**Autonomous underwater vehicle for pool competitions**

**Who and why**
- A university robotics team needs a vehicle that finds and works through pool tasks alone, with no tether and no pilot.
- It must be swimming early in the season, so that the programmers get pool time.

**What it does**
- Moves ahead, sideways, up and down, and controls heading and pitch. Roll need only right itself.
- At least 0.5 m/s ahead, 0.2 m/s sideways and 0.2 m/s vertically.
- Sees markings on the pool floor, finds the bearing of a 25 to 40 kHz beacon, and knows its depth and heading.
- Talks over Wi-Fi when afloat.

**Power**
- Two hours on a charge at a mean 110 W.
- 25.9 V nominal, to suit the team's chargers. Charging must not open a housing.

**Size and handling**
- Fits a transport crate of 950 x 650 x 320 mm inside.
- At most 35 kg: two people lift it over the pool's edge.
- Anything that sticks out bears a hand leaning on it with 100 N.

**Environment**
- Chlorinated fresh water, IP68, continuous use at 10 m.

**Safety**
- A diver stops all propulsion with one pull; the computers keep running.
- With propulsion off, it floats up by itself.
- Buoyancy and level can be adjusted at the poolside.

**Service**
- All main electronics can be reached and tested with every outside lead still connected.

**Volume and cost**
- One vehicle a year.
- Aim: 10,000 euros for materials, bought parts and outside work. The team assembles it.

The designer's answer:

## What a pool run asks for

I size the drag on the full crate, with a drag coefficient of 1.1:

- Ahead at 0.5 m/s: ½ × 1,000 × 0.5² × 1.1 × (0.65 × 0.32) = 29 N.
- Sideways at 0.2 m/s: 7 N on 0.95 × 0.32 m.
- Vertically at 0.2 m/s: 14 N on 0.95 × 0.65 m, plus about 3 N of reserve buoyancy when diving.

Ten metres of water is 0.1 MPa. Two hours at 110 W is 220 Wh. A hand adds 100 N at the end of whatever sticks out.

## Five motions, five fixed thrusters

| Choice | Taken | Rejected | What settles it |
|---|---|---|---|
| Thrusters | two lengthwise, one crosswise, two upright | six or more | five motions are asked for; a sixth adds 750 g of motor to control roll |
| Lengthwise pair | toed out 30° | parallel | parallel jets would hit the main housing and its caps |
| Main housing | across the vehicle | lengthwise | it is 420 mm long over its caps; only 370 mm lies between the upright thrusters' wells |
| Battery | own low housing | in the main housing | 110 mm lower, 1.55 kg brings the centre of gravity down by 5.7 mm |
| Frame | 12 mm polypropylene | aluminium plate | polypropylene carries its own weight in water; aluminium needs 1.7 kg of lift per litre |

The toe costs 13% of the forward thrust but lengthens the yaw lever about the main housing's middle. With one thruster ahead and one astern, 19 N each give 11 N m, against 6.8 N m if parallel.

Roll rights itself. Weight acts an estimated 20 mm below buoyancy, so a 10° list meets 30 × 9.81 × 0.020 × sin 10° = 1.0 N m.

## One thruster design, used five times

A bought 44 mm brushless motor drives the propeller directly through a jaw coupling.

| Motion | Needed | Available, estimated |
|---|---|---|
| Ahead | 29 N | 2 × 19 × cos 30° = 33 N |
| Sideways | 7 N | 19 N |
| Down | 17 N | 2 × 18 N |
| Up | 11 N | 2 × 15 N |

- **Torque:** 19 N takes about 0.15 N m, the motor's rating. At 47 mN m/A that is 3.2 A; the driver's 4 A limit gives 0.188 N m.
- **Voltage:** at the 3,000 rpm limit the winding generates 0.047 × 314 = 15 V, well under 25.9 V. No gearbox is needed.
- **Bearings:** two 626 bearings sit either side of a shaft collar and take thrust both ways. Peak thrust is about 24 N, trivial for this size.
- **Sealing:** a lip seal runs on the ground 6 mm shaft at up to 0.9 m/s, backed by a steel ring against water pressure.
- **Structure:** the 50 mm can is 1.8 mm thick round the nose's seal. Its hoop stress there at 10 m is 0.1 × 25 / 1.8 = 1.4 MPa.

The upright pair draws through 108 mm wells in decks and floats. Round a 50 mm can that leaves 7,200 mm², more than the duct's 6,500 mm² throat. The clamps hang 35 mm below the wells' rounded mouths, so they don't close them. Afloat, the fore duct should lie about 10 mm under water. If a pool test shows that too little to start a dive, it must hang lower.

## Opening the hull without unplugging it

If the rack were drawn out, it would pull its leads with it. So the connector cap stays on the near side plate with the rack and all twelve lines, and the tube slides off to the far side.

- Twelve cable glands stand round a raised ring on the cap, which a screwed lid closes.
- The 200 mm tube has a 188 mm bore. The far cap carries no lead.
- Each cap has two O-rings of 3 mm cord. No screw hole crosses a seal.
- Three M5 tie rods draw the tube home. A relief valve opens at 0.3 bar inside, when the caps push out with 0.03 × 28,000 = 840 N, or 280 N a rod.

The battery tube crosses both side plates lower down. Its far plug carries the main switch, charging socket and relief valve, so it opens only for a pack change. A 7-cell, 10 Ah pack gives 259 Wh.

## Seeing, hearing and stopping

Two network cameras look straight down from the bow corners. Three hydrophones and the depth sensor sit in windows of the bottom plate, 13 mm or more above the floor. Compass and antenna share a plastic pod on the top deck, whose roof stands out of the water when the vehicle floats.

The stop key holds a magnet over a reed switch. Pulling it cuts the thruster supply only; a broken lead does the same.

## Floating level

The vehicle displaces about 31.6 litres and should weigh about 0.3 kg less than that water. Three 1 kg bars are fixed ballast. Ten steel discs, 51 g each in water, sit in four corner stacks to trim reserve, pitch and list.

## Making one without tooling

One vehicle within the cost aim rules out moulds, even for the five ducts and propellers.

| Pieces | Material | Process | What it asks of the shape |
|---|---|---|---|
| Side plates, decks, flat clamps | PP | routed | one 12 mm sheet thickness, rounded inside corners |
| Post clamps, arms | acetal | routed | stronger than PP, for a narrow ring and a drilled arm |
| Tubes, caps, cans, noses, camera bodies | aluminium 6061-T6 | turned, anodised | round forms, few side holes |
| Shafts | stainless steel 316 | turned, ground | a plain track for the seal |
| Thruster caps, compass pod | acetal | turned | caps that push straight in, held by set screws |
| Tunnel mouths, stop key | PVC | turned | tunnel wall taken from pipe |
| Ducts, propellers | PA12 | nylon powder printing | printed with the axis upright |
| Tray, camera brackets | aluminium 5052-H32 | laser and bend | 2 mm sheet, 2 mm inside radius |
| Floats | closed-cell foam | milled, painted | wells and bolts run straight through |
| Ballast | stainless steel 316 | sawn, drilled | plain bars and discs |

Motors, bearings, seals, glands, cameras, computer, pack, sensors and screws are bought.

## Lines, assembly and service

Lines are solid 6 mm polyurethane cables, 8 mm for the battery. Each is sealed at both ends, so a leak stays in one housing.

1. Build and test the thrusters, cameras and open rack.
2. Fit thrusters, floats and ballast to the decks.
3. Screw the connector cap to the near plate; add decks, bottom plate and far plate.
4. Slide in the battery housing and pack.
5. Draw in the lines and crimp their plugs while the rack is open.
6. Close the lid, then slide the tube over the rack.
7. Add arms, cameras and stop key; test for leaks and trim.

For service, first unscrew the far cap's relief valve, as pressure too low to open it can still throw the tube off with up to 840 N; then take off the three tie-rod nuts. Vent the battery tube in the same way before a pack change. Two jacking screws start the tube off its O-rings.

## Check against the brief

| Target | Verdict |
|---|---|
| Crate 950 x 650 x 320 mm | met: about 845 x 571 x 290, with lines and lanyard |
| 35 kg | met: 30 kg estimated, or 31.5 kg once ballasted to float 0.3 kg light |
| 0.5, 0.2 and 0.2 m/s | to be tested; estimated thrust exceeds drag on each axis |
| Heading and pitch control | to be tested |
| Two hours at 110 W | met with a new pack: 259 / 110 = 2.35 h; below 8.5 Ah it misses, and the pack must be replaced |
| 25.9 V, charging closed | met: 7 × 3.7 V; the socket is outside, on the battery plug |
| IP68 at 10 m | to be tested, above all the five shaft seals |
| Chlorinated water | not shown: acetal's life in it, and the aluminium's where steel screws break the anodising, must be checked |
| 100 N hand load | to be tested: the camera arm sees 6.3 N m on 405 mm³ at a screw hole, 15 MPa, but 12.7 N m, 31 MPa, if the hand is on the clamp's lug ahead of the camera; that is about all of PP's yield, so the arms are acetal, which yields at about 65 MPa and adds some 50 g for the pair; but the hole's notch about doubles the 31 MPa, so the arm's end must be deepened, then loaded at the lug; on a duct's end it loads the post's two screws with 12.5 N m / 8 mm = 1,560 N together; its acetal threads and the duct's struts, and a hand on pod, key or battery plug, are still to be worked out |
| Floor view, beacon, depth, heading, Wi-Fi | fitted; range and accuracy to be tested, heading with the sway motor running 90 mm from the compass; the hydrophones stand 84 mm or more apart, over the 37 mm wavelength at 40 kHz, so arrival times must settle the bearing |
| One-pull stop | not shown: the key is to switch the thruster supply only, but a transistor there that fails shorted keeps it on, so a second cut-off in series must be added |
| Floats up, trims | to be tested; weigh it before fixing the ballast, as the discs shift only 0.5 kg; if it is 30 kg, the bars must grow to add 1.3 kg in water |
| Electronics open with leads connected | met: all six boards lie open on the rack, whose cap keeps its twelve lines |
| Swimming early in the season | not shown: needs lead times and a build plan |
| 10,000 euros | not costed; served by one thruster design, one frame sheet and no moulds |

Weak spots still to settle:

- **Driver heat:** the motor driver's bridge chip may lose 3.9 W in a closed can and, left to the air in there, could far exceed its 125 °C limit. So it lies on the board's motor side, against a 24 mm silicone pad that fills the 5 mm gap to the motor's case. The pad costs 3.9 W × 3.7 °C/W = 14 °C. The 0.1 mm of air between case and wet can costs 22 W × 0.31 °C/W = 7 °C with all the thruster's losses. In 30 °C water that leaves 74 °C, or 19 °C/W, for the way out of the chip and through the board's copper. That way is not proven: measure one thruster at the driver's 4 A limit before ordering five boards.
- **Rising thrust:** the upright thrusters lose thrust when rising, because their jets meet the clamps; measure it against the 11 N needed.
- **Open rack:** it is a cantilever; until its ears' strength is worked out, hold its far end and press plugs in gently.
- **Like plugs:** three navigation-board leads share a four-way plug, so they can be swapped; keyed plugs, or tags with the sockets' names, must be added.

design.py (build123d, millimetres) builds the pieces and their assembly, and ends with product, the parts list, where each made piece names the folder of its shop programs. Its other words: bodies: what moves as one, the first standing still; joins: how the copies of a body hold; joints: a tree, each at 0 in the pose drawn; holds_by: the pair that keeps a setting, or hand, or load; cables: drawn only; order: each copy with the way it comes from, and how far; show: about six seconds of the product at work; comes_out: pulls right out; yearly: how many are made in a year; spec: the ratings, loads, sizes and flows of such a product; drives: what moves each axis; balances: it walks, flies, swims or balances. Part 1 of 3:

FILE: design.py
"""Five-thruster autonomous underwater vehicle. X runs aft from the hull's axis, Y across, Z up from the skids."""
import math

from build123d import *

# ---------------------------------------------------------------- standards
PITCH = {2.5: 0.45, 3: 0.5, 4: 0.7, 5: 0.8, 8: 1, 12: 1.5, 16: 1.5, 20: 1.5}
CLEAR = {2.5: 2.7, 3: 3.4, 4: 4.5, 5: 5.5}
PORT, FEED_PORT = 12, 16  # M12 x 1.5 cable glands; M16 x 1.5 on the battery's cable
LINE_D, FEED_D, TAIL_D, CORE_D = 6, 8, 4, 3.4  # solid polyurethane cables: a line, the battery's, a hydrophone's; one 2.5 mm2 core of the battery's
GLAND = {PORT: (18, 15, 16, LINE_D), FEED_PORT: (22, 19, 22, FEED_D)}  # spot face, hexagon, height, cable
SPIGOT_L, SOCKET_L, SEAL_L, RING_AT = 13, 15.5, 7.5, 3.1  # screwed caps with a 2 mm O-ring
FINE = 1  # pitch of their threads
GROOVE_W, GROOVE_DEPTH = 2.8, 1.6  # for a 2 mm O-ring, from the bore that it seals on

# ---------------------------------------------------------------- frame
SHEET = 12
HALF_W = 180
INNER = HALF_W - SHEET
CORNER = 4  # inside corners left by the router
EDGE_THREAD = 15
DECK_Z, TOP_Z, BOTTOM_Z = 100, 202, 6  # undersides of the decks
DECK_TOP, TOP_TOP, BOTTOM_TOP = DECK_Z + SHEET, TOP_Z + SHEET, BOTTOM_Z + SHEET
PLATE_TOP, PLATE_WAIST, PLATE_BOW = 230, 116, -306
ARCH = (58, 176, 14)  # from, to, height
DECK_SCREWS = {"fore": (DECK_Z, (-150, -122)), "aft": (DECK_Z, (234,)), "top": (TOP_Z, (124, 205)), "bottom": (BOTTOM_Z, (-26, 39))}
EAR_SCREW_X = -212
CLEAT_SCREWS = [(283, 222), (295, 190)]
CLEAT_X, CLEAT_Z, TOP_EAR_X = (274, 308), (183, 229), (270, 294)  # the top deck's rear ears lie in two cleats
LINE_HOLES = [(0, 38), (-63, 53), (134, 94)]
LINE_HOLE_D = 8
WINDOWS = [
    [(-268, 72, 4), (-268, 61, 6), (-238, 35, 10), (-216, 35, 4), (-216, 72, 4)],
    [(-194, 70, 4), (-194, 33, 4), (-104, 19, 4), (-156, 69, 8)],
    [(214, 210, 6), (214, 193, 6), (265, 193, 6), (261, 210, 6)],
    [(226, 182, 5), (248, 141, 10), (314, 141, 6), (297, 182, 10)],
    [(251, 121, 4), (262, 84, 4), (328, 84, 4), (321, 121, 6)],
    [(266, 67, 8), (275, 28, 6), (335, 28, 10), (329, 67, 12)],
]
ARM_X, ARM_Z, ARM_STEP = (-357, -227), 62, (-335, 80)
ARM_BOLTS = [(-291, 86), (-236, 86)]
DECK_BOW, DECK_REAR = -312, -106
FLOW_D, INLET_R = 108, 10  # ways for the upright thrusters' water; their mouths under the decks are rounded
CRADLE_PLAY = 0.5  # of the turned pressure tubes in the side plates, on the diameter

# ---------------------------------------------------------------- main housing
HULL_Z, HULL_D, HULL_BORE = 162, 200, 188
NEAR_SEAT, FAR_SEAT, HULL_SEAT_L = 189, 179, 28  # sealing bores; the far end is left thick, to take its cap's screws
HULL_LEAD_IN = (2.2, 3)  # 20 degrees, and wider than the O-rings: growth of the diameter, length
FLANGE_D, FLANGE_T = 230, 12
BOSS_D, BOSS_H, BOSS_LID = 128, 30, 6
LID_PCD, LID_SCREW_ANGLE, LID_SINK = 110, -15, 9  # four ISO 10642 M4 screws, between the ports
BOSS_BORE, LID_SPIGOT_L = 94, 4
HULL_SPIGOT_L, HULL_SPIGOT_WALL, HULL_GROOVE_DEPTH, HULL_GROOVE_W = 26, 7.5, 2.4, 4  # wall and depth from the sealing bore
HULL_RINGS, HULL_CORD, HULL_RING_BORES = (9, 18), 3, {NEAR_SEAT: 180, FAR_SEAT: 170}  # the O-rings are stretched by 2.3 and 2.5%
FAR_FLOOR, FAR_PCD, FAR_SCREWS = 8, 190, 4  # the far cap is pushed in and screwed to the tube's end, outside the seals
PORTS, PORT_R, PORT_AT = 12, 63, 30
FEED_ANGLE, FEED_PORT_R = 300, 62.5
FLANGE_PCD, FLANGE_ANGLES = 216, (15, -55, -90, -125)
ROD_ANGLES, ROD_L, ROD_IN, JACK_ANGLES = (100, 220, 340), 405, 7, (30, 210)  # tie rods, long enough to draw the tube over its O-rings, and jacking threads
ROD_THREAD = 8.3  # depth of the tie rods' threads in the connector cap
TRAY_T, TRAY_R, TRAY_Z = 2, 2, 158
TRAY_HALF, TRAY_LIP, TRAY_END = 72, 16, 136  # the lips' depth counts from the tray's top
GUSSET_H, GUSSET_Y = 44, (-150, -60)  # toward the cap the lips deepen into gussets: depth, start and end of the slope
EAR_L, EAR_TOP, EAR_SCREW, EAR_HOLES = 19, 6, 61, (13, 37)  # each ends in an ear on the cap: length, depth of its top, screws across and down
TAB, TAB_SCREW, TAB_H, TAB_HOLE_Z = (30, 50), 40, 37, (14, 29)  # two tabs at the far end carry the ring
TRAY_NOTCH, LIP_Y = (56, -130, 122), (-174, 124)  # half the width and the end of the cables' notch, the start of the far one
STANDOFF_D, STANDOFF_L, PCB = 4.2, 8, 1.6
BOARD_EDGE = 4  # from a board's edge to its screws
BOARDS = {  # middle along the tray, width, length, above or below it
    "Mission computer": (-70, 102, 102, 1), "Network switch": (25, 100, 64, 1), "Router": (92, 70, 48, 1),
    "Power board": (-82, 120, 80, -1), "Navigation board": (0, 80, 56, -1), "Acoustic board": (76, 100, 68, -1)}
POWER_PLUGS = {"battery": (-44, 8), "stop": (-20, -32), "computer": (22, -32), "switch": (36, -32), "router": (8, -32), "navigation": (-6, -32),
               **{f"thruster {k + 1}": (-28 + 17 * k, 29) for k in range(5)}}
NAV_PLUGS = {"power": (-6, 21), "computer": (18, 21), "compass": (-24, 21), "depth": (-20, -21), "acoustic": (0, -21), "debug": (20, -21)}
RING_D, RING_BORE, RING_LEAD_IN = 187, 60, 2

# ---------------------------------------------------------------- thruster, measured from the tip of its cap
CAN_D, CAN_L, CAN_THREAD, CAP_L, CAP_R = 50, 132, 46, 27, 16
CAP_BORE, CAP_MOUTH, CAP_FLOOR, CAP_STEP = 34, 38, 9, 25
CAP_FIT = (46, 6, 45, 10)  # the cap is pushed in: bore and length of its collar, sealing bore, depth of the O-ring
CAP_SCREW_AT, CAP_SCREW_R, CAP_SCREW_ANGLES = 3, 21, (0, 120, 240)  # flush set screws, whose tips stand in the collar
DIMPLE_DEPTH = 1  # in the can, for the flat clamp's set screw
CAP_PORT_AT, CAP_PORT_R = 17, 22
NOSE_AT = CAP_L + CAN_L
MOTOR_D, MOTOR_L, MOTOR_AT, MOTOR_SEAT = 44, 90, 50, 44.2
MOTOR_FACE = MOTOR_AT + MOTOR_L
PILOT_D, PILOT_L, MOTOR_PCD, MOTOR_SHAFT_L = 17, 2, 28, 11.5
ROTOR = (18, 16, 78)  # the magnet: diameter, from, to
DRIVER_D, DRIVER_SCREW_R, SPACER_L, HEAT_PAD_D = 40, 16.5, 5, 24  # the heat pad fills the gap that the spacers leave
DRIVER_NOTCH = (-14.5, 10)  # where it begins, its width
DRIVER_PLUGS = {"supply": (9, 0), "phases": (-1, -3), "hall": (-8, 12.5)}
HUB_D, HUB_L, JAW_L, COUPLING_AT, COUPLING_L = 14, 7, 7.5, 144.5, 22
SHAFT_D, SHAFT_L, SHAFT_COLLAR_D, SHAFT_FLAT, NUT_THREAD_L = 6, 66.5, 8, 2.5, 10
BEARING_SEAT, SHAFT_SLIP = 6.005, 5.98  # k5 under the bearings; beyond them a ring passes without scoring the seal's track
SHAFT_AT = COUPLING_AT + COUPLING_L - HUB_L
BEARING_D, BEARING_W, BEARINGS_AT = 19, 6, (170, 182)  # 626
SEAL_D, SEAL_W, BACKING = 16, 5, (13, 1.5)  # the seal's back lies on a DIN 988 support ring, which the outer rings clamp: bore, thickness
SEAL_AT = BEARINGS_AT[1] + BEARING_W + BACKING[1]
NOSE_FLANGE, NOSE_L, NOSE_NECK, NOSE_RECESS = 10, 39, 28, 36
SLEEVE_THREAD, SLEEVE_L, SLEEVE_THREAD_L, SLEEVE_BORE, SLEEVE_SLOT = 22, 20, 10.5, 15.5, (3, 2)
DUCT_AT, DUCT_L, DUCT_INLET, DUCT_OUTLET, DUCT_THROAT = 157, 69, 104, 96, 91
DUCT_PCD, DUCT_HUB_L, DUCT_SEAT, STRUT_T = 37, 23, 4, 3
PROP_AT, PROP_HUB_D, PROP_HUB_L, PROP_PITCH, BLADES = 200, 20, 17, 62, 4
BLADE = [(7, 15, 3.2), (16, 23, 2.6), (25, 29, 2.2), (33, 29, 1.8), (39, 23, 1.5), (43.5, 12, 1.3)]  # radius, chord, thickness
PIN_D, PIN_L, PIN_AT = 2, 12, 201.5
CLAMP_AT, CLAMP_D, CLAMP_H, SLIT = 95, 59, 55, 3
POST_FOOT, POST_SCREWS, POST_PINCH, POST_EAR_END = (-13, 39), (22, 33), -33, -40
FOOT_W = 42  # the plate that a post stands on
POST_T, POST_SLIT, POST_SHIFT = 16, 4, 6  # the surge posts stand that far aft of CLAMP_AT
POST_KNEE = -26  # where the post's back begins to lean
FLAT_D, FLAT_W, FLAT_PINCH, FLAT_LUG = 64, 12, 38, 10
FLAT_ARM, FLAT_SCREW_X, FLAT_BAR = 72, 12, (38, 14)  # each arm ends in a cross bar with two screws
PILLAR_D, PILLAR_L = 10, 35  # four spacers stand the clamp off the mouth of the water way
FLAT_Z = DECK_Z - PILLAR_L - SHEET
SURGE_X, SURGE_Y, TOE = -270, 178, 30
SURGE_GLAND_DIP = 35  # their glands point inboard and down
HEAVE_X, HEAVE_TIP_Z = (-178, 300), 14  # the ducts end under water when the vehicle floats
DIMPLE_AT = FLAT_Z + SHEET / 2 - HEAVE_TIP_Z
SWAY_X, SWAY_Z, SWAY_TIP_Y = 176, TOP_Z - CLAMP_H, -111
TUNNEL_D, TUNNEL_BORE, TUNNEL_MOUTH, TUNNEL_L, TUNNEL_SCREWS = 110, 94, 102, 50, (13, 38)

# ---------------------------------------------------------------- cameras
CAMERA_X, CAMERA_Y, CAMERA_Z = -403, HALF_W + SHEET / 2, 20
BODY_D, BODY_H, BODY_BORE, BODY_CEILING, BODY_THREAD_PITCH = 78, 136, 66, 126, 1.5
NECK = ((40, 12), (43, 6), (30, 8))  # diameter and height of each step
NECK_GROOVE = 2  # width of the groove that parts the widest step into two rings
BODY_SPANNER = (4, 3, 124)  # holes for a hook spanner: diameter, depth, height
BEZEL_D, BEZEL_H, BEZEL_LIP, APERTURE = 94, 28, 4, 62
BEZEL_MOUTH = 2  # bored free, to pass over the body's shank
WINDOW_D, WINDOW_T, WINDOW_RING, WINDOW_GAP = 76, 8, 71, 1.6
BODY_AT = BEZEL_LIP + WINDOW_T
BODY_TOP = BODY_H + sum(h for d, h in NECK)
CAM_W, CAM_L, LENS_L, LENS_AT, CAM_SCREWS = 29, 42, 40, 4, (52, 74)
BRACKET_W, BRACKET_TOE, BRACKET_FOOT, BRACKET_HOLES = 24, 44, 30, [(25.5, -7), (25.5, 7)]
COLLAR_Z, COLLAR_T, COLLAR_HALF, COLLAR_FOOT, COLLAR_GROOVE = 80, 10, 49, 7, 7
COLLAR_X = (-50, ARM_X[0] - CAMERA_X, ARM_STEP[0] - CAMERA_X)  # front, start and end of the foot
LUG_X, LUG_HALF, LUG_SCREW_X, COLLAR_SCREWS = -64, 12, -57, (51.5, 62.5)

# ---------------------------------------------------------------- battery
BATTERY_X, BATTERY_Z, BATTERY_D, BATTERY_BORE = 198, 52, 80, 72
BATTERY_STEPS = ((86, 12), (78, 12), (62, 62))  # the near cap: diameter and length of each step
BATTERY_CAP_BORE, BATTERY_MOUTH, BATTERY_PORT_AT, BATTERY_PORT_R = 44, 62, 62, 28.5
BATTERY_SPANNER = (5, 4, 20)  # holes in the flange's rim, to twist the cap free with a hook spanner: diameter, depth, angle from the gland
BATTERY_CAP_FIT = (74.4, 8, 73, 11)  # the near cap is pushed in
BATTERY_SPIGOT_L = BATTERY_CAP_FIT[3] + 3
BATTERY_SCREW_AT, BATTERY_SCREW_R, BATTERY_SCREW_L = 4, 34.8, 5  # its set screws lie just under the tube's skin, where the side plate shuts them in
BATTERY_SCREW_ANGLES = (0, 130, 230)  # from the gland; uneven, so that the cap fits only with the gland forward
BATTERY_OUT, BATTERY_KEY_DEPTH = 14, 1.5  # the tube stands out of the far plate, whose set screw keys it
BATTERY_L = 2 * HALF_W + BATTERY_OUT
PLUG_FIT = (74.4, 9.5, 73, 14)  # the far plug is pushed in too
PLUG_D, PLUG_BORE, PLUG_SCREW_AT, PLUG_SCREW_ANGLES = 92, 52, 4.5, (30, 150, 270)
PLUG_PORT_R, PLUG_PORT_ANGLES = 19, {"Vent plug": 90, "Main switch": -30, "Charge socket": 210}
PACK_W, PACK_R, PACK_L = 48, 5, 308
PACK_LOOP, PACK_SOCKETS = (22, 10, 32, 8), {"main": (4, -7, 16, 8), "control": (-10, -6, 8, 6)}  # span, width, height, offset; place and size
PAD_L, PAD_POCKET, PAD_HOLE, PAD_GRIP = 25, 13, 36, 2
PAD_NOTCH, PACK_LEAD_R = (25.5, 9), 28  # the way of the lead along the pack

# ---------------------------------------------------------------- floats and sensors
FLOAT_BOW, FLOAT_HALF, FLOAT_BOW_HALF, FLOAT_WALL, FLOAT_CROWN = -315, 145, 87, 36, 98
FLOAT_INSET = (95, 62, 8)  # how far the crown draws in at bow, sides and rear
FLOAT_BOLTS, FLOAT_SEAT, FLOAT_WELL = [(-268, 0), (-150, -92), (-150, 92)], 88, 28
AFT_FLOAT = [(232, 135, 12), (262, 135, 14), (366, 36, 30)]
AFT_FLOAT_EDGE, AFT_BOLTS = 8, [(256, -95), (256, 95)]
BOTTOM_WINDOW = (-118, 14, 98, 136)  # x and y, from and to, on each side
BRIDGE, BRIDGE_SCREW_Y = (24, 66), 26  # strips over those windows keep the sensors' tips inside them
DEPTH_SENSOR, HYDROPHONES = (-96, -117), [(-12, -117), (-96, 117), (-12, 117)]
SENSOR_THREAD, SENSOR_H = 16, 10
SPLICE_XY, SPLICE, SPLICE_SCREW_Y, SPLICE_PITCH = (37, -128), (26, 24, 26), 18, 9  # where the hydrophones' tails join one line
WEIGHT, WEIGHT_SCREW_Y = (50, 20, 130), 50
BOW_WEIGHT_X, WEIGHTS_X = -280, (-33, 22)  # one under the fore deck, two on the bottom plate
TRIM_D, TRIM_T = 40, 6  # trim plates, 51 g each in water; a stack of up to five is held by a screw to suit
TRIM = {(-228, -120): 3, (-228, 120): 3, (281, -103): 2, (281, 103): 2}  # the stacks under the decks' corners, and the plates in each
POD_XY, POD_D, POD_H, POD_FLOOR, POD_SCREW_R = (142, -50), 54, 40, 14, 12
ANTENNA = (18, 18, 4)  # under the roof of the pod, which stands out of the water when the vehicle floats
STOP_XY, STOP_D, STOP_H, STOP_BORE, STOP_FLOOR = (131, 100), 36, 16, 16, 4
KEY_D, KEY_H, KEY_STEM_L, KEY_RING_AT, MAGNET = 44, 12, 11.5, 4.6, (8, 4)
KEY_FLOOR, KEY_PLUG_L = 1.5, 21  # the magnet lies on the floor of a blind bore, under a cemented plug
MAGNET_AT = KEY_FLOOR - KEY_STEM_L
KEY_LAND, KEY_NECK, KEY_EYE, STOP_VENT = (15.3, 4.4), 13, (14, 12, 5), 2  # land: diameter, length; eye: diameter, height, hole

UP, DOWN, X, Y = Vector(0, 0, 1), Vector(0, 0, -1), Vector(1, 0, 0), Vector(0, 1, 0)
ON_BASE = (Align.CENTER, Align.CENTER, Align.MIN)


# ================================================================ sketches and holes
def polar(r, angle):
    return r * math.cos(math.radians(angle)), r * math.sin(math.radians(angle))


def outline(points, plane=Plane.XY):
    """A polygon; a third number rounds that corner."""
    with BuildSketch(plane) as sketch:
        area = sum(a[0] * b[1] - a[1] * b[0] for a, b in zip(points, points[1:] + points[:1]))
        Polygon(*[p[:2] for p in (points if area > 0 else points[::-1])], align=None)
        for p in points:
            if len(p) > 2 and p[2]:
                fillet(sketch.vertices().sort_by_distance((p[0], p[1], 0))[0], p[2])
    return sketch.sketch


def both_sides(points):
    """An outline that is symmetric about the centre line, from its far half."""
    return points + [(p[0], -p[1], *p[2:]) for p in points[::-1]]


def section(points):
    """Half the section of a round piece, from (diameter, z) or (diameter, z, corner radius)."""
    return outline([(p[0] / 2, *p[1:]) for p in points], Plane.XZ)


def drill(at, along, d, depth):
    with Locations(Plane(origin=at, z_dir=along).location):
        Cylinder(d / 2, depth, align=ON_BASE, mode=Mode.SUBTRACT)


def core_depth(m, depth):
    """The tap drill goes on under the thread."""
    return round(depth + 1.5 * PITCH[m] + 0.3, 1)


def tap(holes):
    """Blind threads: (mouth, direction, size, depth)."""
    for at, along, m, depth in holes:
        drill(at, along, m, depth)
        drill(at, along, round(m - PITCH[m], 2), core_depth(m, depth))


def through(points, d, top=SHEET):
    for x, y in points:
        drill((x, y, top), DOWN, d, top)


def spigot(m, at=0, way=1):
    """A cap's spigot from its shoulder on: O-ring groove, land, relief and fine thread."""
    land, groove, relief, half = m + 0.3, m + 0.4 - 2 * GROOVE_DEPTH, m - 1.6, GROOVE_W / 2
    steps = [(land, 0), (land, RING_AT - half), (groove, RING_AT - half), (groove, RING_AT + half), (land, RING_AT + half), (land, 6),
             (relief, 6), (relief, 8), (m, 8), (m, SPIGOT_L - 0.8), (relief, SPIGOT_L)]
    return [(d, at + way * z) for d, z in steps]


def socket(m, at=0, way=1):
    """The mouth that takes it: lead-in, sealing bore, thread and relief."""
    steps = [(m + 1.2, 0), (m + 0.4, 1.1), (m + 0.4, SEAL_L), (m, SEAL_L), (m, SOCKET_L - 2), (m + 0.4, SOCKET_L - 2), (m + 0.4, SOCKET_L)]
    return [(d, at + way * z) for d, z in steps]


def push_spigot(fit, at=0, way=1):
    """A pushed-in cap's spigot from its shoulder on: collar, land and O-ring groove, with 0.1 of play."""
    collar, length, bore, ring = fit
    land, groove, half = bore - 0.1, bore - 2 * GROOVE_DEPTH, GROOVE_W / 2
    steps = [(collar - 0.1, 0), (collar - 0.1, length - 0.5), (land, length), (land, ring - half), (groove, ring - half), (groove, ring + half), (land, ring + half),
             (land, ring + 2.5), (land - 1, ring + 3)]
    return [(d, at + way * z) for d, z in steps]


def push_socket(fit, at=0, way=1):
    """The mouth that takes it: the O-ring passes the screws' holes in the wider bore and is squeezed by the cone behind them."""
    collar, length, bore, ring = fit
    return [(d, at + way * z) for d, z in [(collar + 0.6, 0), (collar, 0.3), (collar, length), (bore, length + 1.5), (bore, ring + 3.5)]]


def radial(r, angle, z):
    """Mouth and direction of a hole square to the axis."""
    out = Vector(*polar(1, angle), 0)
    return out * r + UP * z, -out


def dimple_sizes(m, depth):
    """A set screw's seat, in whose 118 degree cone the rim of the flat tip stands at that depth: diameter, depth of the wall, height of the cone."""
    d, slope = m + 0.2, 1 / math.tan(math.radians(59))
    return d, depth - (d - 0.76 * m) / 2 * slope, d / 2 * slope


def dimple(at, along, m, depth):
    d, wall, cone = dimple_sizes(m, depth)
    drill(at, along, d, wall)
    with Locations(Plane(origin=at + along * wall, z_dir=along).location):
        Cone(d / 2, 0, cone, align=ON_BASE, mode=Mode.SUBTRACT)


def thread(male, d, pitch, start, end):
    ends = [list(p) if isinstance(p, (tuple, Vector)) else [0, 0, p] for p in (start, end)]
    return {"male": male, "d": d, "pitch": pitch, "from": ends[0], "to": ends[1]}


def spigot_thread(m, at=0, way=1):
    return thread(True, m, FINE, at + way * SPIGOT_L, at + way * 8)


def socket_thread(m, at=0, way=1):
    return thread(False, m, FINE, at + way * SEAL_L, at + way * (SOCKET_L - 2))


def bend_section(plane, leg):
    """A sheet's bend and the leg after it: the plane's x runs on from the flat, its y rises from the flat's outer face."""
    r = TRAY_R + TRAY_T
    with BuildSketch(plane) as sketch:
        with Locations((0, r)):
            Circle(r)
            Circle(TRAY_R, mode=Mode.SUBTRACT)
        Rectangle(r, r, align=Align.MIN, mode=Mode.INTERSECT)
        with Locations((TRAY_R, r)):
            Rectangle(TRAY_T, leg - r, align=Align.MIN)
    return sketch.sketch


# ================================================================ frame
def edge_holes(deck):
    return [((x, s * INNER, SHEET / 2), -s * Y, 5, EDGE_THREAD) for s in (-1, 1) for x in DECK_SCREWS[deck][1]]


FLANGE_HOLES, ROD_HOLES, JACK_HOLES = ([polar(FLANGE_PCD / 2, a) for a in angles] for angles in (FLANGE_ANGLES, ROD_ANGLES, JACK_ANGLES))
KEY_HOLE = ((BATTERY_X, 0, SHEET / 2), Y, 5, BATTERY_Z - BATTERY_D / 2)
EAR_HOLE = [((EAR_SCREW_X, DECK_Z, SHEET / 2), -Y, 5, EDGE_THREAD)]
TOE_COS, TOE_SIN = polar(1, TOE)
SURGE_FEET = [(SURGE_X + POST_SHIFT * TOE_COS + u * TOE_SIN, s * (SURGE_Y + POST_SHIFT * TOE_SIN - u * TOE_COS)) for s in (-1, 1) for u in POST_SCREWS]
SWAY_FEET = [(SWAY_X + u, SWAY_TIP_Y + CLAMP_AT) for u in POST_SCREWS]
FLAT_SCREWS = [(sx * FLAT_SCREW_X, sy * FLAT_ARM) for sy in (-1, 1) for sx in (-1, 1)]
HEAVE_FEET = [[(x + u, y) for u, y in FLAT_SCREWS] for x in HEAVE_X]
TUNNEL_HOLES = [(SWAY_X, s * (INNER - y)) for s in (-1, 1) for y in TUNNEL_SCREWS]
POD_HOLES = [(POD_XY[0], POD_XY[1] + s * POD_SCREW_R) for s in (-1, 1)]
BOW_WEIGHT_HOLES, WEIGHT_HOLES = ([(x, s * WEIGHT_SCREW_Y) for x in xs for s in (-1, 1)] for xs in ([BOW_WEIGHT_X], WEIGHTS_X))
BRIDGES = [DEPTH_SENSOR, *HYDROPHONES]
BRIDGE_HOLES = [(x, y + s * BRIDGE_SCREW_Y) for x, y in BRIDGES for s in (-1, 1)]
SPLICE_HOLES = [(SPLICE_XY[0], SPLICE_XY[1] + s * SPLICE_SCREW_Y) for s in (-1, 1)]


def make_side_plate():
    start, end, rise = ARCH
    with BuildPart() as plate:
        with BuildSketch() as sketch:
            add(outline([(-259, 0, 3), (345, 0, 3), (346, 29, CORNER), (377, 29, 5), (355, 186, 40), (312, PLATE_TOP, 60), (0, PLATE_TOP),
                         (0, PLATE_WAIST), (-162, PLATE_WAIST, 6), (-172, DECK_Z, CORNER), (PLATE_BOW, DECK_Z, 3), (PLATE_BOW, 57, 12), (-290, 31, 6), (-260, 31, 6)]))
            with Locations((0, HULL_Z)):
                Circle((HULL_D + CRADLE_PLAY) / 2, mode=Mode.SUBTRACT)
            for horn in ((-HULL_D / 2, PLATE_WAIST), (HULL_D / 3, PLATE_TOP)):
                fillet(sketch.vertices().sort_by_distance((*horn, 0))[0], 3)
            radius = ((end - start) ** 2 / 4 + rise ** 2) / (2 * rise)
            with Locations(((start + end) / 2, rise - radius)):
                Circle(radius, mode=Mode.SUBTRACT)
            for window in WINDOWS:
                add(outline(window), mode=Mode.SUBTRACT)
        extrude(amount=SHEET)
        through([(SWAY_X, SWAY_Z)], TUNNEL_MOUTH)
        through([(BATTERY_X, BATTERY_Z)], BATTERY_D + CRADLE_PLAY)
        through(LINE_HOLES, LINE_HOLE_D)
        through([(x, z + SHEET / 2) for z, xs in DECK_SCREWS.values() for x in xs] + ARM_BOLTS + CLEAT_SCREWS, CLEAR[5])
        through([(x, HULL_Z + z) for x, z in FLANGE_HOLES], CLEAR[4])
        through([(x, HULL_Z + z) for x, z in ROD_HOLES if z < 0], CLEAR[5])
        tap(EAR_HOLE)
        drill(*KEY_HOLE)
    return plate.part


def make_fore_deck():
    """Its two ears lie on the side plates and carry the surge thrusters."""
    with BuildPart() as deck:
        extrude(outline(both_sides([(DECK_BOW, 168, 20), (-288, 211, 24), (-236, 211, 40), (-180, HALF_W, 6), (-180, INNER, CORNER), (DECK_REAR, INNER, 2)])), SHEET)
        through([(HEAVE_X[0], 0)], FLOW_D)
        fillet(deck.edges(Select.LAST).filter_by(GeomType.CIRCLE).sort_by(Axis.Z)[0], INLET_R)
        through([(EAR_SCREW_X, s * (INNER + SHEET / 2)) for s in (-1, 1)], CLEAR[5])
        through(SURGE_FEET, CLEAR[5])
        through(HEAVE_FEET[0], 4)
        through(FLOAT_BOLTS + BOW_WEIGHT_HOLES + list(TRIM)[:2], 5)
        tap(edge_holes("fore"))
    return deck.part


def make_aft_deck():
    with BuildPart() as deck:
        extrude(outline(both_sides([(222, INNER, 2), (246, INNER, 2), (246, 140, 8), (266, 132, 14), (368, 36, 30)])), SHEET)
        through([(HEAVE_X[1], 0)], FLOW_D)
        fillet(deck.edges(Select.LAST).filter_by(GeomType.CIRCLE).sort_by(Axis.Z)[0], INLET_R)
        through(HEAVE_FEET[1], 4)
        through(AFT_BOLTS, CLEAR[5])
        through(list(TRIM)[2:], 5)
        tap(edge_holes("aft"))
    return deck.part


def make_top_deck():
    front, rear = TOP_EAR_X
    with BuildPart() as deck:
        extrude(outline(both_sides([(113, INNER, 2), (213, INNER, 2), (213, 140, 10), (front, 140, 10), (front, INNER, 2), (rear, INNER, 2), (rear, 150, CORNER), (308, 150, 3), (368, 40, 40)])), SHEET)
        through([(HEAVE_X[1], 0)], FLOW_D)
        through(TUNNEL_HOLES + POD_HOLES, CLEAR[4])
        through(SWAY_FEET + AFT_BOLTS, CLEAR[5])
        through([STOP_XY], 20)
        tap(edge_holes("top"))
    return deck.part


def make_deck_cleat():
    """In the side plate's coordinates; its slot takes an ear of the top deck."""
    (front, rear), (low, high), slot = CLEAT_X, CLEAT_Z, SHEET + 0.2
    with BuildPart() as cleat:
        with BuildSketch():
            add(outline([(front, low, 3), (rear, low, 3), (rear, TOP_TOP + 6, 6), (TOP_EAR_X[1], high, 6), (front, high, 3)]))
            with Locations((front, TOP_Z + SHEET / 2)):
                SlotCenterToCenter(2 * (TOP_EAR_X[1] - front), slot, mode=Mode.SUBTRACT)
        extrude(amount=SHEET)
        through(CLEAT_SCREWS, 5)
    return cleat.part


def make_bottom_plate():
    """Forked at the bow, to leave the fore thruster's water free."""
    front, rear, inner, outer = BOTTOM_WINDOW
    with BuildPart() as plate:
        extrude(outline(both_sides([(-114, 62, 30), (-164, 62, 12), (-196, INNER, 6), (ARCH[0], INNER, 2)])), SHEET)
        for s in (-1, 1):
            extrude(outline([(front, s * inner, 12), (rear, s * inner, 12), (rear, s * outer, 12), (front, s * outer, 12)]), SHEET, mode=Mode.SUBTRACT)
        through(BRIDGE_HOLES + SPLICE_HOLES, 4)
        through(WEIGHT_HOLES, 5)
        tap(edge_holes("bottom"))
    return plate.part


def make_sensor_bridge():
    with BuildPart() as bridge:
        with BuildSketch():
            RectangleRounded(*BRIDGE, 5)
        extrude(amount=SHEET)
        through([(0, 0)], SENSOR_THREAD)
        through([(0, s * BRIDGE_SCREW_Y) for s in (-1, 1)], CLEAR[4])
    return bridge.part


ARM_HOLES = [((CAMERA_X + x, ARM_Z, SHEET / 2), Y, CLEAR[4], ARM_STEP[1] - ARM_Z) for x in COLLAR_SCREWS]


def make_arm():
    (front, rear), (step_x, step_z) = ARM_X, ARM_STEP
    with BuildPart() as arm:
        extrude(outline([(front, ARM_Z, 1), (rear, ARM_Z, 3), (rear, DECK_Z, 3), (step_x + 3.5, DECK_Z, 3), (step_x + 3.5, step_z, 3.5), (front, step_z)]), SHEET)
        through(ARM_BOLTS, CLEAR[5])
        for hole in ARM_HOLES:
            drill(*hole)
    return arm.part


POST_SLIT_X, POST_BASE = -3, SHEET - CLAMP_H
POST_TAPS = [((u, POST_BASE, POST_T / 2), Y, 5, 17) for u in POST_SCREWS] + [((POST_SLIT_X + POST_SLIT / 2, POST_PINCH, POST_T / 2), X, 4, 13)]
POST_EAR = ((POST_FOOT[0], POST_PINCH, POST_T / 2), X, CLEAR[4], -POST_FOOT[0] - POST_SLIT)


def make_post_clamp():
    """A slit ring on a post; the thruster's axis is the origin."""
    (toe, heel), x = POST_FOOT, POST_SLIT_X
    tangent = math.degrees(math.atan2(POST_KNEE, heel) + math.acos(CLAMP_D / 2 / math.hypot(heel, POST_KNEE)))
    with BuildPart() as clamp:
        with BuildSketch() as sketch:
            Circle(CLAMP_D / 2)
            add(outline([(toe, 0), (toe, POST_EAR_END, 1), (x, POST_EAR_END), (x, POST_BASE), (heel, POST_BASE, 1), (heel, POST_KNEE, 20), polar(CLAMP_D / 2, tangent)]))
            fillet(sketch.vertices().sort_by_distance((toe, -math.sqrt(CLAMP_D ** 2 / 4 - toe ** 2), 0))[0], 3.5)
            Circle(CAN_D / 2, mode=Mode.SUBTRACT)
            with Locations((x, 0)):
                Rectangle(POST_SLIT, CLAMP_H, align=(Align.CENTER, Align.MAX), mode=Mode.SUBTRACT)
        extrude(amount=POST_T)
        drill(*POST_EAR)
        tap(POST_TAPS)
    return clamp.part


def make_post_foot():
    """Lies between post and deck; the post's screws pass through it."""
    toe, heel = POST_FOOT
    with BuildPart() as foot:
        with BuildSketch(), Locations(((toe + heel) / 2, 0)):
            RectangleRounded(heel - toe, FOOT_W, 2)
        extrude(amount=SHEET)
        through([(u, 0) for u in POST_SCREWS], CLEAR[5])
    return foot.part


FLAT_EAR = ((FLAT_PINCH, -FLAT_LUG, SHEET / 2), Y, CLEAR[4], 2 * FLAT_LUG)
FLAT_KEY = (*radial(FLAT_D / 2, 180, SHEET / 2), 4, (FLAT_D - CAN_D) / 2 + 0.5)


def make_flat_clamp():
    """A slit ring between two arms, which hang on spacers under a deck's opening. A bolt draws it shut; a set screw in the can's dimple sets the thruster's height and turn."""
    with BuildPart() as clamp:
        with BuildSketch() as sketch:
            Circle(FLAT_D / 2)
            Rectangle(FLAT_W, 2 * FLAT_ARM)
            with Locations((0, -FLAT_ARM), (0, FLAT_ARM)):
                RectangleRounded(*FLAT_BAR, 5)
            add(outline([(0, -FLAT_LUG), (FLAT_PINCH + 7, -FLAT_LUG, 2), (FLAT_PINCH + 7, FLAT_LUG, 2), (0, FLAT_LUG)]))
            fillet([v for v in sketch.vertices() if abs(abs(v.X) - FLAT_W / 2) < 0.01 or abs(abs(v.Y) - FLAT_LUG) < 0.01 and v.X < FLAT_D / 2], CORNER)
            Circle(CAN_D / 2, mode=Mode.SUBTRACT)
            Rectangle(FLAT_D, SLIT, align=(Align.MIN, Align.CENTER), mode=Mode.SUBTRACT)
        extrude(amount=SHEET)
        through(FLAT_SCREWS, CLEAR[4])
        drill(*FLAT_EAR)
        drill(*FLAT_KEY)
    return clamp.part


def make_tunnel_mouth():
    """Cut from 110 mm pipe; its spigot lies in the side plate."""
    with BuildPart() as mouth:
        revolve(section([(TUNNEL_MOUTH - 1.2, -SHEET), (TUNNEL_MOUTH - 0.2, 0.5 - SHEET), (TUNNEL_MOUTH - 0.2, 0), (TUNNEL_D, 0), (TUNNEL_D, TUNNEL_L - 1), (TUNNEL_D - 2, TUNNEL_L),
                         (TUNNEL_BORE + 6, TUNNEL_L), (TUNNEL_BORE, TUNNEL_L - 5), (TUNNEL_BORE, 0), (TUNNEL_MOUTH - 4, -SHEET)]), Axis.Z)
        for z in TUNNEL_SCREWS:
            drill((TUNNEL_D / 2, 0, z), -X, 4, 10)
    return mouth.part


def make_trim_weight():
    w, h, length = WEIGHT
    with BuildPart() as weight:
        Box(w, length, h, align=ON_BASE)
        through([(0, s * WEIGHT_SCREW_Y) for s in (-1, 1)], CLEAR[5], h)
    return weight.part


def make_trim_plate():
    with BuildPart() as plate:
        Cylinder(TRIM_D / 2, TRIM_T, align=ON_BASE)
        through([(0, 0)], CLEAR[5], TRIM_T)
    return plate.part


# ================================================================ floats
def float_plan(k, z):
    """The fore float at height z, drawn in by the share k; its flanks follow the toed thrusters."""
    slope = math.tan(math.radians(TOE))
    bow, side, rear = (k * v for v in FLOAT_INSET)
    flank = FLOAT_BOW_HALF - side / math.cos(math.radians(TOE))
    return outline(both_sides([(FLOAT_BOW + bow, flank + bow * slope, 45 - 22 * k), (FLOAT_BOW + (FLOAT_HALF - side - flank) / slope, FLOAT_HALF - side, 80 - 40 * k), (DECK_REAR - rear, FLOAT_HALF - side, 20)]), Plane.XY.offset(z))


def fore_float_body():
    with BuildPart() as body:
        extrude(float_plan(0, 0), FLOAT_WALL)
        loft([float_plan(1 - math.cos(t), FLOAT_WALL + FLOAT_CROWN * math.sin(t)) for t in map(math.radians, range(0, 81, 10))])
    return body.part


def make_fore_float():
    height = FLOAT_WALL + FLOAT_CROWN
    with BuildPart() as foam:
        add(fore_float_body())
        through([(HEAVE_X[0], 0)], FLOW_D, height)
        through(FLOAT_BOLTS, 8, height)
        for x, y in FLOAT_BOLTS:
            drill((x, y, FLOAT_SEAT), UP, FLOAT_WELL, height)
    return foam.part


AFT_FLOAT_H = TOP_Z - DECK_TOP


def aft_float_body():
    with BuildPart() as body:
        extrude(outline(both_sides(AFT_FLOAT)), AFT_FLOAT_H)
        fillet(body.edges().group_by(Axis.Z)[-1], AFT_FLOAT_EDGE)
    return body.part


def make_aft_float():
    with BuildPart() as foam:
        add(aft_float_body())
        through([(HEAVE_X[1], 0)], FLOW_D, AFT_FLOAT_H)
        through(AFT_BOLTS, 8, AFT_FLOAT_H)
    return foam.part


# ================================================================ main housing
FAR_HOLES = [polar(FAR_PCD / 2, 360 / FAR_SCREWS * k) for k in range(FAR_SCREWS)]
HULL_TAPS = [((x, y, 2 * HALF_W), DOWN, 4, 10) for x, y in FAR_HOLES]


def make_hull_tube():
    """From its near end. Turned and bored all over; each mouth is a plain cone that leads the O-rings into their bore."""
    (flare, lead_in), length = HULL_LEAD_IN, 2 * HALF_W
    step = length - HULL_SEAT_L
    with BuildPart() as tube:
        revolve(section([(HULL_D, 0.5), (HULL_D - 1, 0), (NEAR_SEAT + flare, 0), (NEAR_SEAT, lead_in), (NEAR_SEAT, HULL_SEAT_L), (HULL_BORE, HULL_SEAT_L + 1),
                         (HULL_BORE, step, 1), (FAR_SEAT + 1, step), (FAR_SEAT, step + 0.5), (FAR_SEAT, length - lead_in), (FAR_SEAT + flare, length), (HULL_D - 1, length), (HULL_D, length - 0.5)]), Axis.Z)
        tap(HULL_TAPS)
    return tube.part


def hull_spigot(seat_d, floor=0):
    """From the flange's inner face at z = 0 into the tube, and back along its bore to the floor."""
    land, groove, bore, half, length = seat_d - 0.1, seat_d - 2 * HULL_GROOVE_DEPTH, seat_d - 2 * HULL_SPIGOT_WALL, HULL_GROOVE_W / 2, HULL_SPIGOT_L
    grooves = [p for z in HULL_RINGS for p in ((land, half - z), (groove, half - z), (groove, -half - z), (land, -half - z))]
    return [(FLANGE_D - 2, FLANGE_T), (FLANGE_D, FLANGE_T - 1), (FLANGE_D, 0.5), (FLANGE_D - 1, 0), (land, 0), *grooves, (land, 2 - length), (land - 1.4, -length),
            (bore + 1, -length), (bore, 0.5 - length), (bore, floor, 1)]


BOSS_TOP = FLANGE_T + BOSS_H
RACK_HOLES = [(s * EAR_SCREW, TRAY_Z + TRAY_T - depth - HULL_Z) for s in (-1, 1) for depth in EAR_HOLES]
RING_HOLES = [(s * TAB_SCREW, TRAY_Z + z - HULL_Z) for s in (-1, 1) for z in TAB_HOLE_Z]
LID_HOLES = [polar(LID_PCD / 2, LID_SCREW_ANGLE + 90 * k) for k in range(4)]
CONNECTOR_CAP_TAPS = [*(((x, z, 0), UP, m, depth) for holes, m, depth in ((FLANGE_HOLES, 4, 8.5), (RACK_HOLES, 4, 7.2), (ROD_HOLES, 5, ROD_THREAD)) for x, z in holes),
                      *(((x, z, BOSS_TOP), DOWN, 4, 7.5) for x, z in LID_HOLES)]
HULL_PORTS = {a: (FEED_PORT, FEED_PORT_R) if a == FEED_ANGLE else (PORT, PORT_R) for a in range(0, 360, 360 // PORTS)}


def gland_port(r, angle, z, wall, m=PORT):
    """A spot face and a gland's thread, square to the axis."""
    at, inward = radial(r, angle, z)
    drill(at, -inward, GLAND[m][0], 5)
    drill(at, inward, m, wall + 3)


def connector_cap_blank():
    recess = BOSS_BORE + 2 * GROOVE_W
    with BuildPart() as cap:
        revolve(section([(recess, BOSS_TOP), (BOSS_D - 1, BOSS_TOP), (BOSS_D, BOSS_TOP - 0.5), (BOSS_D, FLANGE_T, 1), *hull_spigot(NEAR_SEAT), (BOSS_BORE + 2, 0), (BOSS_BORE, 1),
                         (BOSS_BORE, BOSS_TOP - GROOVE_DEPTH), (recess, BOSS_TOP - GROOVE_DEPTH)]), Axis.Z)
    return cap.part


def make_connector_cap():
    """Stays on the frame with the rack and every line."""
    with BuildPart() as cap:
        add(connector_cap_blank())
        for angle, (m, r) in HULL_PORTS.items():
            gland_port(r, angle, PORT_AT, r - BOSS_BORE / 2, m)
        tap(CONNECTOR_CAP_TAPS)
    return cap.part


def make_boss_lid():
    """Opens on the glands' inner ends; its spigot is the inner wall of the O-ring's groove."""
    spigot_d = BOSS_BORE - 0.1
    with BuildPart() as lid:
        revolve(section([(0, BOSS_LID), (BOSS_D, BOSS_LID, 2), (BOSS_D, 0.5), (BOSS_D - 1, 0), (spigot_d, 0), (spigot_d, 0.8 - LID_SPIGOT_L), (spigot_d - 1.6, -LID_SPIGOT_L), (0, -LID_SPIGOT_L)]), Axis.Z)
        with Locations(*((x, y, BOSS_LID) for x, y in LID_HOLES)):
            CounterSinkHole(CLEAR[4] / 2, LID_SINK / 2, BOSS_LID, 90)
    return lid.part


def make_far_cap():
    """Carries no lead. With the tie rods' nuts off, two M5 screws in its jacking threads bear on the side plate and draw cap and tube as one off the rack."""
    floor = FLANGE_T - FAR_FLOOR
    with BuildPart() as cap:
        revolve(section([(0, FLANGE_T), *hull_spigot(FAR_SEAT, floor), (0, floor)]), Axis.Z)
        through([(0, 0)], PORT, FLANGE_T)
        through(FAR_HOLES, CLEAR[4], FLANGE_T)
        through([(x, -z) for x, z in ROD_HOLES], CLEAR[5], FLANGE_T)
        through([(x, -z) for x, z in JACK_HOLES], 5, FLANGE_T)
    return cap.part


def board_holes(name):
    y, w, length, side = BOARDS[name]
    return [(sx * (w / 2 - BOARD_EDGE), sy * (length / 2 - BOARD_EDGE)) for sx in (-1, 1) for sy in (-1, 1)]


STANDOFFS = [(x, BOARDS[name][0] + y, BOARDS[name][3]) for name in BOARDS for x, y in board_holes(name)]


def tray_flat():
    """The tray's floor, up to where its bends begin."""
    r, (notch, near, far), (tab_in, tab_out) = TRAY_R + TRAY_T, TRAY_NOTCH, TAB
    half = [(notch, near, 8), (notch, LIP_Y[0]), (TRAY_HALF - r, LIP_Y[0]), (TRAY_HALF - r, LIP_Y[1]), (tab_out, LIP_Y[1]), (tab_out, TRAY_END - r), (tab_in, TRAY_END - r), (tab_in, far, 4)]
    return outline(half + [(-p[0], *p[1:]) for p in half[::-1]])


EAR_BEND = TRAY_R + TRAY_T - HALF_W
GUSSET = [(EAR_BEND, EAR_TOP), (GUSSET_Y[1], EAR_TOP), (GUSSET_Y[1], TRAY_LIP), (GUSSET_Y[0], GUSSET_H), (EAR_BEND, GUSSET_H)]  # along the tray, depth


def make_tray():
    """A channel whose flanks carry the open rack into the connector cap."""
    r, (tab_in, tab_out) = TRAY_R + TRAY_T, TAB
    with BuildPart() as tray:
        extrude(tray_flat(), TRAY_T)
        for s in (-1, 1):
            lip = Plane((s * (TRAY_HALF - r), sum(LIP_Y) / 2, TRAY_T), x_dir=s * X, z_dir=s * Y)
            extrude(bend_section(lip, TRAY_LIP), (LIP_Y[1] - LIP_Y[0]) / 2, both=True)
            extrude(outline(GUSSET, Plane((s * TRAY_HALF, 0, TRAY_T), x_dir=Y, z_dir=-X)), TRAY_T, dir=-s * X)
            ear = Plane((s * TRAY_HALF, EAR_BEND, TRAY_T - (EAR_TOP + GUSSET_H) / 2), x_dir=-Y, z_dir=s * DOWN)
            extrude(bend_section(ear, EAR_L), (GUSSET_H - EAR_TOP) / 2, both=True)
            for depth in EAR_HOLES:
                drill((s * EAR_SCREW, -HALF_W, TRAY_T - depth), Y, CLEAR[4], TRAY_T)
            tab = Plane((s * (tab_in + tab_out) / 2, TRAY_END - r, 0), x_dir=Y, z_dir=X)
            extrude(bend_section(tab, TAB_H), (tab_out - tab_in) / 2, both=True)
            for z in TAB_HOLE_Z:
                drill((s * TAB_SCREW, TRAY_END, z), -Y, CLEAR[4], TRAY_T)
        through([p[:2] for p in STANDOFFS], STANDOFF_D, TRAY_T)
    return tray.part


def make_support_ring():
    """Its chamfer meets the tube's mouth."""
    with BuildPart() as ring:
        Cylinder(RING_D / 2, SHEET, align=ON_BASE)
        chamfer(ring.edges().sort_by(Axis.Z)[-1], RING_LEAD_IN)
        through([(0, 0)], RING_BORE)
        through(RING_HOLES, 4)
    return ring.part


def bare_board(name):
    with BuildPart() as board:
        with BuildSketch():
            RectangleRounded(*BOARDS[name][1:3], 2)
        extrude(amount=PCB)
        through(board_holes(name), 3.2, PCB)
    return board.part


def make_power_board():
    return bare_board("Power board")


def make_navigation_board():
    return bare_board("Navigation board")


# ================================================================ thruster
def thruster_cap_blank():
    tip = CAP_L + SPIGOT_L
    with BuildPart() as cap:
        revolve(section([(0, 0), (CAN_D, 0, CAP_R), (CAN_D, CAP_L - 0.3), (CAN_D - 0.6, CAP_L), *push_spigot(CAP_FIT, CAP_L), (CAP_MOUTH, tip), (CAP_MOUTH, CAP_STEP + 1.5), (CAP_BORE, CAP_STEP - 1),
                         (CAP_BORE, CAP_FLOOR), (0, CAP_FLOOR)]), Axis.Z)
    return cap.part


CAP_DIMPLES = [(*radial(CAP_FIT[0] / 2, a, CAP_L + CAP_SCREW_AT), 3, CAP_FIT[0] / 2 - CAP_SCREW_R) for a in CAP_SCREW_ANGLES]


def cap_screw_holes(d, z):
    """Threads through the wall that holds a cap."""
    return [(*radial(d / 2, a, z), 3, (d - CAP_FIT[0]) / 2 + 0.5) for a in CAP_SCREW_ANGLES]


def make_thruster_cap():
    """Goes straight in without turning, while the plugged cable slides back through the loose gland."""
    with BuildPart() as cap:
        add(thruster_cap_blank())
        gland_port(CAP_PORT_R, 0, CAP_PORT_AT, CAP_PORT_R - CAP_BORE / 2)
        for hole in CAP_DIMPLES:
            dimple(*hole)
    return cap.part


MOTOR_HOLES = [polar(MOTOR_PCD / 2, 45 + 90 * k) for k in range(4)]
BULKHEAD = (MOTOR_FACE - CAP_L, CAN_L - SOCKET_L)
CAN_DIMPLE = (*radial(CAN_D / 2, 90, DIMPLE_AT - CAP_L), 4, DIMPLE_DEPTH)

def make_can():
    """Turned from bar, with the bulkhead that the motor is screwed to."""
    with BuildPart() as can:
        revolve(section([(CAN_D - 0.6, 0), (CAN_D, 0.3), (CAN_D, CAN_L - 0.3), (CAN_D - 0.6, CAN_L), *socket(CAN_THREAD, CAN_L, -1), (PILOT_D + 0.05, BULKHEAD[1]), (PILOT_D + 0.05, BULKHEAD[0]),
                         (MOTOR_SEAT, BULKHEAD[0]), (MOTOR_SEAT, SOCKET_L), *push_socket(CAP_FIT)[::-1]]), Axis.Z)
        for hole in cap_screw_holes(CAN_D, CAP_SCREW_AT):
            drill(*hole)
        dimple(*CAN_DIMPLE)
        for x, y in MOTOR_HOLES:
            drill((x, y, BULKHEAD[0]), UP, CLEAR[3], BULKHEAD[1] - BULKHEAD[0])
    return can.part


DUCT_HOLES = [polar(DUCT_PCD / 2, 60 + 120 * k) for k in range(3)]
NOSE_TAPS = [((x, y, NOSE_FLANGE), DOWN, 3, 7) for x, y in DUCT_HOLES]
SLEEVE_AT = BEARINGS_AT[0] - SLEEVE_L
NOSE_THREAD = (SLEEVE_AT - NOSE_AT - 1, SLEEVE_AT - NOSE_AT + SLEEVE_THREAD_L + 0.5)


def make_nose():
    """Bearing and seal seats are bored in line from the dry side."""
    shoulder, floor, (start, end) = SEAL_AT - NOSE_AT, SEAL_AT + SEAL_W - NOSE_AT, NOSE_THREAD
    with BuildPart() as nose:
        revolve(section([(9, NOSE_L), (NOSE_NECK - 6, NOSE_L), (NOSE_NECK, NOSE_L - 5), (NOSE_NECK, NOSE_FLANGE), (CAN_D - 0.6, NOSE_FLANGE), (CAN_D, NOSE_FLANGE - 0.3), (CAN_D, 0.3), (CAN_D - 0.6, 0),
                         *spigot(CAN_THREAD, 0, -1), (NOSE_RECESS, -SPIGOT_L), (NOSE_RECESS, start), (SLEEVE_THREAD, start), (SLEEVE_THREAD, end), (SLEEVE_THREAD + 0.4, end), (SLEEVE_THREAD + 0.4, end + 2.5),
                         (BEARING_D + 1, end + 2.5), (BEARING_D, end + 3.5), (BEARING_D, shoulder), (SEAL_D + 0.6, shoulder), (SEAL_D, shoulder + 0.6), (SEAL_D, floor), (9, floor)]), Axis.Z)
        tap(NOSE_TAPS)
    return nose.part


def make_bearing_sleeve():
    """Screws into the nose against the rear bearing's outer ring; slotted for a pin spanner."""
    tip = BEARING_D - 0.4
    with BuildPart() as sleeve:
        revolve(section([(SLEEVE_BORE, 0), (SLEEVE_THREAD - 1.6, 0), (SLEEVE_THREAD, 0.8), (SLEEVE_THREAD, SLEEVE_THREAD_L - 0.8), (SLEEVE_THREAD - 1.6, SLEEVE_THREAD_L), (tip, SLEEVE_THREAD_L),
                         (tip, SLEEVE_L - 0.3), (tip - 0.6, SLEEVE_L), (SLEEVE_BORE, SLEEVE_L)]), Axis.Z)
        Box(SLEEVE_THREAD + 2, *SLEEVE_SLOT, align=ON_BASE, mode=Mode.SUBTRACT)
    return sleeve.part


def make_bearing_spacer():
    """Stands between the outer rings."""
    return make_ring(SLEEVE_BORE, BEARING_D - 0.1, BEARINGS_AT[1] - BEARINGS_AT[0] - BEARING_W, 0.2)


SHAFT_COLLAR = (BEARINGS_AT[0] + BEARING_W - SHAFT_AT, BEARINGS_AT[1] - SHAFT_AT)
SHAFT_SEATS = (SHAFT_COLLAR[0] - BEARING_W, SHAFT_COLLAR[1] + BEARING_W)


def shaft_blank(d):
    neck = SHAFT_L - NUT_THREAD_L
    with BuildPart() as shaft:
        revolve(section([(0, 0), (d - 0.8, 0), (d, 0.4), (d, SHAFT_COLLAR[0]), (SHAFT_COLLAR_D, SHAFT_COLLAR[0]), (SHAFT_COLLAR_D, SHAFT_COLLAR[1]), (d, SHAFT_COLLAR[1]), (d, neck - 2.5), (5, neck - 1),
                         (5, SHAFT_L - 0.6), (3.8, SHAFT_L), (0, SHAFT_L)]), Axis.Z)
    return shaft.part


def make_shaft():
    with BuildPart() as shaft:
        add(shaft_blank(SHAFT_SLIP))
        with Locations((0, 0, SHAFT_SEATS[0])):
            Cylinder(BEARING_SEAT / 2, SHAFT_SEATS[1] - SHAFT_SEATS[0], align=ON_BASE)
        with Locations((SHAFT_FLAT, 0, 0)):
            Box(SHAFT_D, SHAFT_D, HUB_L, align=(Align.MIN, Align.CENTER, Align.MIN), mode=Mode.SUBTRACT)
        drill((SHAFT_D, 0, PIN_AT - SHAFT_AT), -X, PIN_D, 2 * SHAFT_D)
    return shaft.part


def make_duct():
    """A nozzle on three struts and a faired hub."""
    inlet, outlet, throat, hub = DUCT_INLET / 2, DUCT_OUTLET / 2, DUCT_THROAT / 2, NOSE_AT + NOSE_FLANGE - DUCT_AT
    with BuildPart() as duct:
        with BuildSketch(Plane.XZ):
            with BuildLine():
                ThreePointArc((inlet - 4, 2), (inlet - 2, 0), (inlet, 2))
                ThreePointArc((inlet, 2), (inlet - 1, DUCT_L / 2), (outlet, DUCT_L - 4))
                Polyline((outlet, DUCT_L - 4), (outlet + 0.6, DUCT_L - 3.5), (outlet + 0.6, DUCT_L), (throat + 0.7, DUCT_L), (throat, DUCT_L - 9), (throat, DUCT_L / 2))
                TangentArc((throat, DUCT_L / 2), (inlet - 4, 2), tangent=(0, -1))
            make_face()
        revolve(axis=Axis.Z)
        revolve(section([(NOSE_NECK + 1.3, hub), (CAN_D, hub), (CAN_D, hub + 8, 20), (NOSE_NECK + 4, hub + DUCT_HUB_L), (NOSE_NECK + 0.3, hub + DUCT_HUB_L), (NOSE_NECK + 0.3, hub + 0.5)]), Axis.Z)
        for k in range(3):
            out = Vector(*polar(1, 120 * k), 0)
            with BuildSketch(Plane(out * (NOSE_NECK / 2 + 2) + UP * (hub + 9), x_dir=UP, z_dir=out)):
                SlotOverall(16, STRUT_T)
            extrude(amount=throat - NOSE_NECK / 2 + 0.5)
        for x, y in DUCT_HOLES:
            drill((x, y, hub), UP, CLEAR[3], DUCT_SEAT)
            drill((x, y, hub + DUCT_SEAT), UP, 6.2, DUCT_HUB_L)
    return duct.part


def make_propeller():
    """Four blades of even pitch, alike ahead and astern; the slot in the hub takes the drive pin."""
    with BuildPart() as blade:
        for r, chord, thickness in BLADE:
            lean = math.degrees(math.atan(PROP_PITCH / (2 * math.pi * r)))
            with BuildSketch(Plane((r, 0, PROP_HUB_L / 2 - 0.5), x_dir=(0, *polar(1, lean)), z_dir=X)):
                SlotOverall(chord, thickness)
        loft()
    with BuildPart() as propeller:
        revolve(section([(0, 0), (PROP_HUB_D, 0, 1), (PROP_HUB_D, PROP_HUB_L, 3), (0, PROP_HUB_L)]), Axis.Z)
        with PolarLocations(0, BLADES):
            add(blade.part)
        drill((0, 0, 0), UP, SHAFT_D + 0.2, PROP_HUB_L)
        Box(PIN_L + 1, PIN_D + 0.3, PIN_AT - PROP_AT + PIN_D / 2, align=ON_BASE, mode=Mode.SUBTRACT)
    return propeller.part


DRIVER_HOLES = [(0, s * DRIVER_SCREW_R) for s in (-1, 1)]


def make_driver_board():
    """The motor's leads come down through the notch. The bridge chip lies on the motor's side, pressed into the soft heat pad."""
    start, width = DRIVER_NOTCH
    with BuildPart() as board:
        Cylinder(DRIVER_D / 2, PCB, align=ON_BASE)
        extrude(outline([(start, -width / 2, 1), (start, width / 2, 1), (-DRIVER_D, width / 2), (-DRIVER_D, -width / 2)]), PCB, mode=Mode.SUBTRACT)
        through(DRIVER_HOLES, CLEAR[2.5], PCB)
    return board.part


# ================================================================ cameras
BODY_THREAD = (WINDOW_GAP, 12)
BODY_TAPS = [((x, y, BODY_CEILING), UP, 3, 5.5) for x, y in BRACKET_HOLES]
BODY_HOLES = [(*radial(BODY_D / 2, a, BODY_SPANNER[2]), *BODY_SPANNER[:2]) for a in (90, 270)]
BODY_PORT_L = 10


def make_camera_body():
    (low_d, low), (bead_d, bead), (top_d, top) = NECK
    z1, z2, relief, rib = BODY_H + low, BODY_H + low + bead, BODY_D - 2.4, (bead - NECK_GROOVE) / 2
    groove = [(bead_d, z1 + rib), (low_d, z1 + rib), (low_d, z2 - rib), (bead_d, z2 - rib)]
    with BuildPart() as body:
        revolve(section([(BODY_BORE, 0), (WINDOW_RING, 0), (WINDOW_RING, WINDOW_GAP), (relief, WINDOW_GAP), (BODY_D, WINDOW_GAP + 1.2), (BODY_D, BODY_THREAD[1]), (relief, BODY_THREAD[1]), (relief, BODY_THREAD[1] + 3),
                         (BODY_D, BODY_THREAD[1] + 3), (BODY_D, BODY_H, 6), (low_d, BODY_H), (low_d, z1), (bead_d, z1), *groove, (bead_d, z2 - 1), (bead_d - 2, z2), (top_d, z2), (top_d, z2 + top - 1), (top_d - 2, z2 + top),
                         (PORT, BODY_TOP), (PORT, BODY_TOP - BODY_PORT_L), (14, BODY_TOP - BODY_PORT_L), (14, BODY_CEILING), (BODY_BORE, BODY_CEILING)]), Axis.Z)
        tap(BODY_TAPS)
        for hole in BODY_HOLES:
            drill(*hole)
    return body.part


BEZEL_THREAD = (BEZEL_H - BEZEL_MOUTH, BODY_AT + 3)
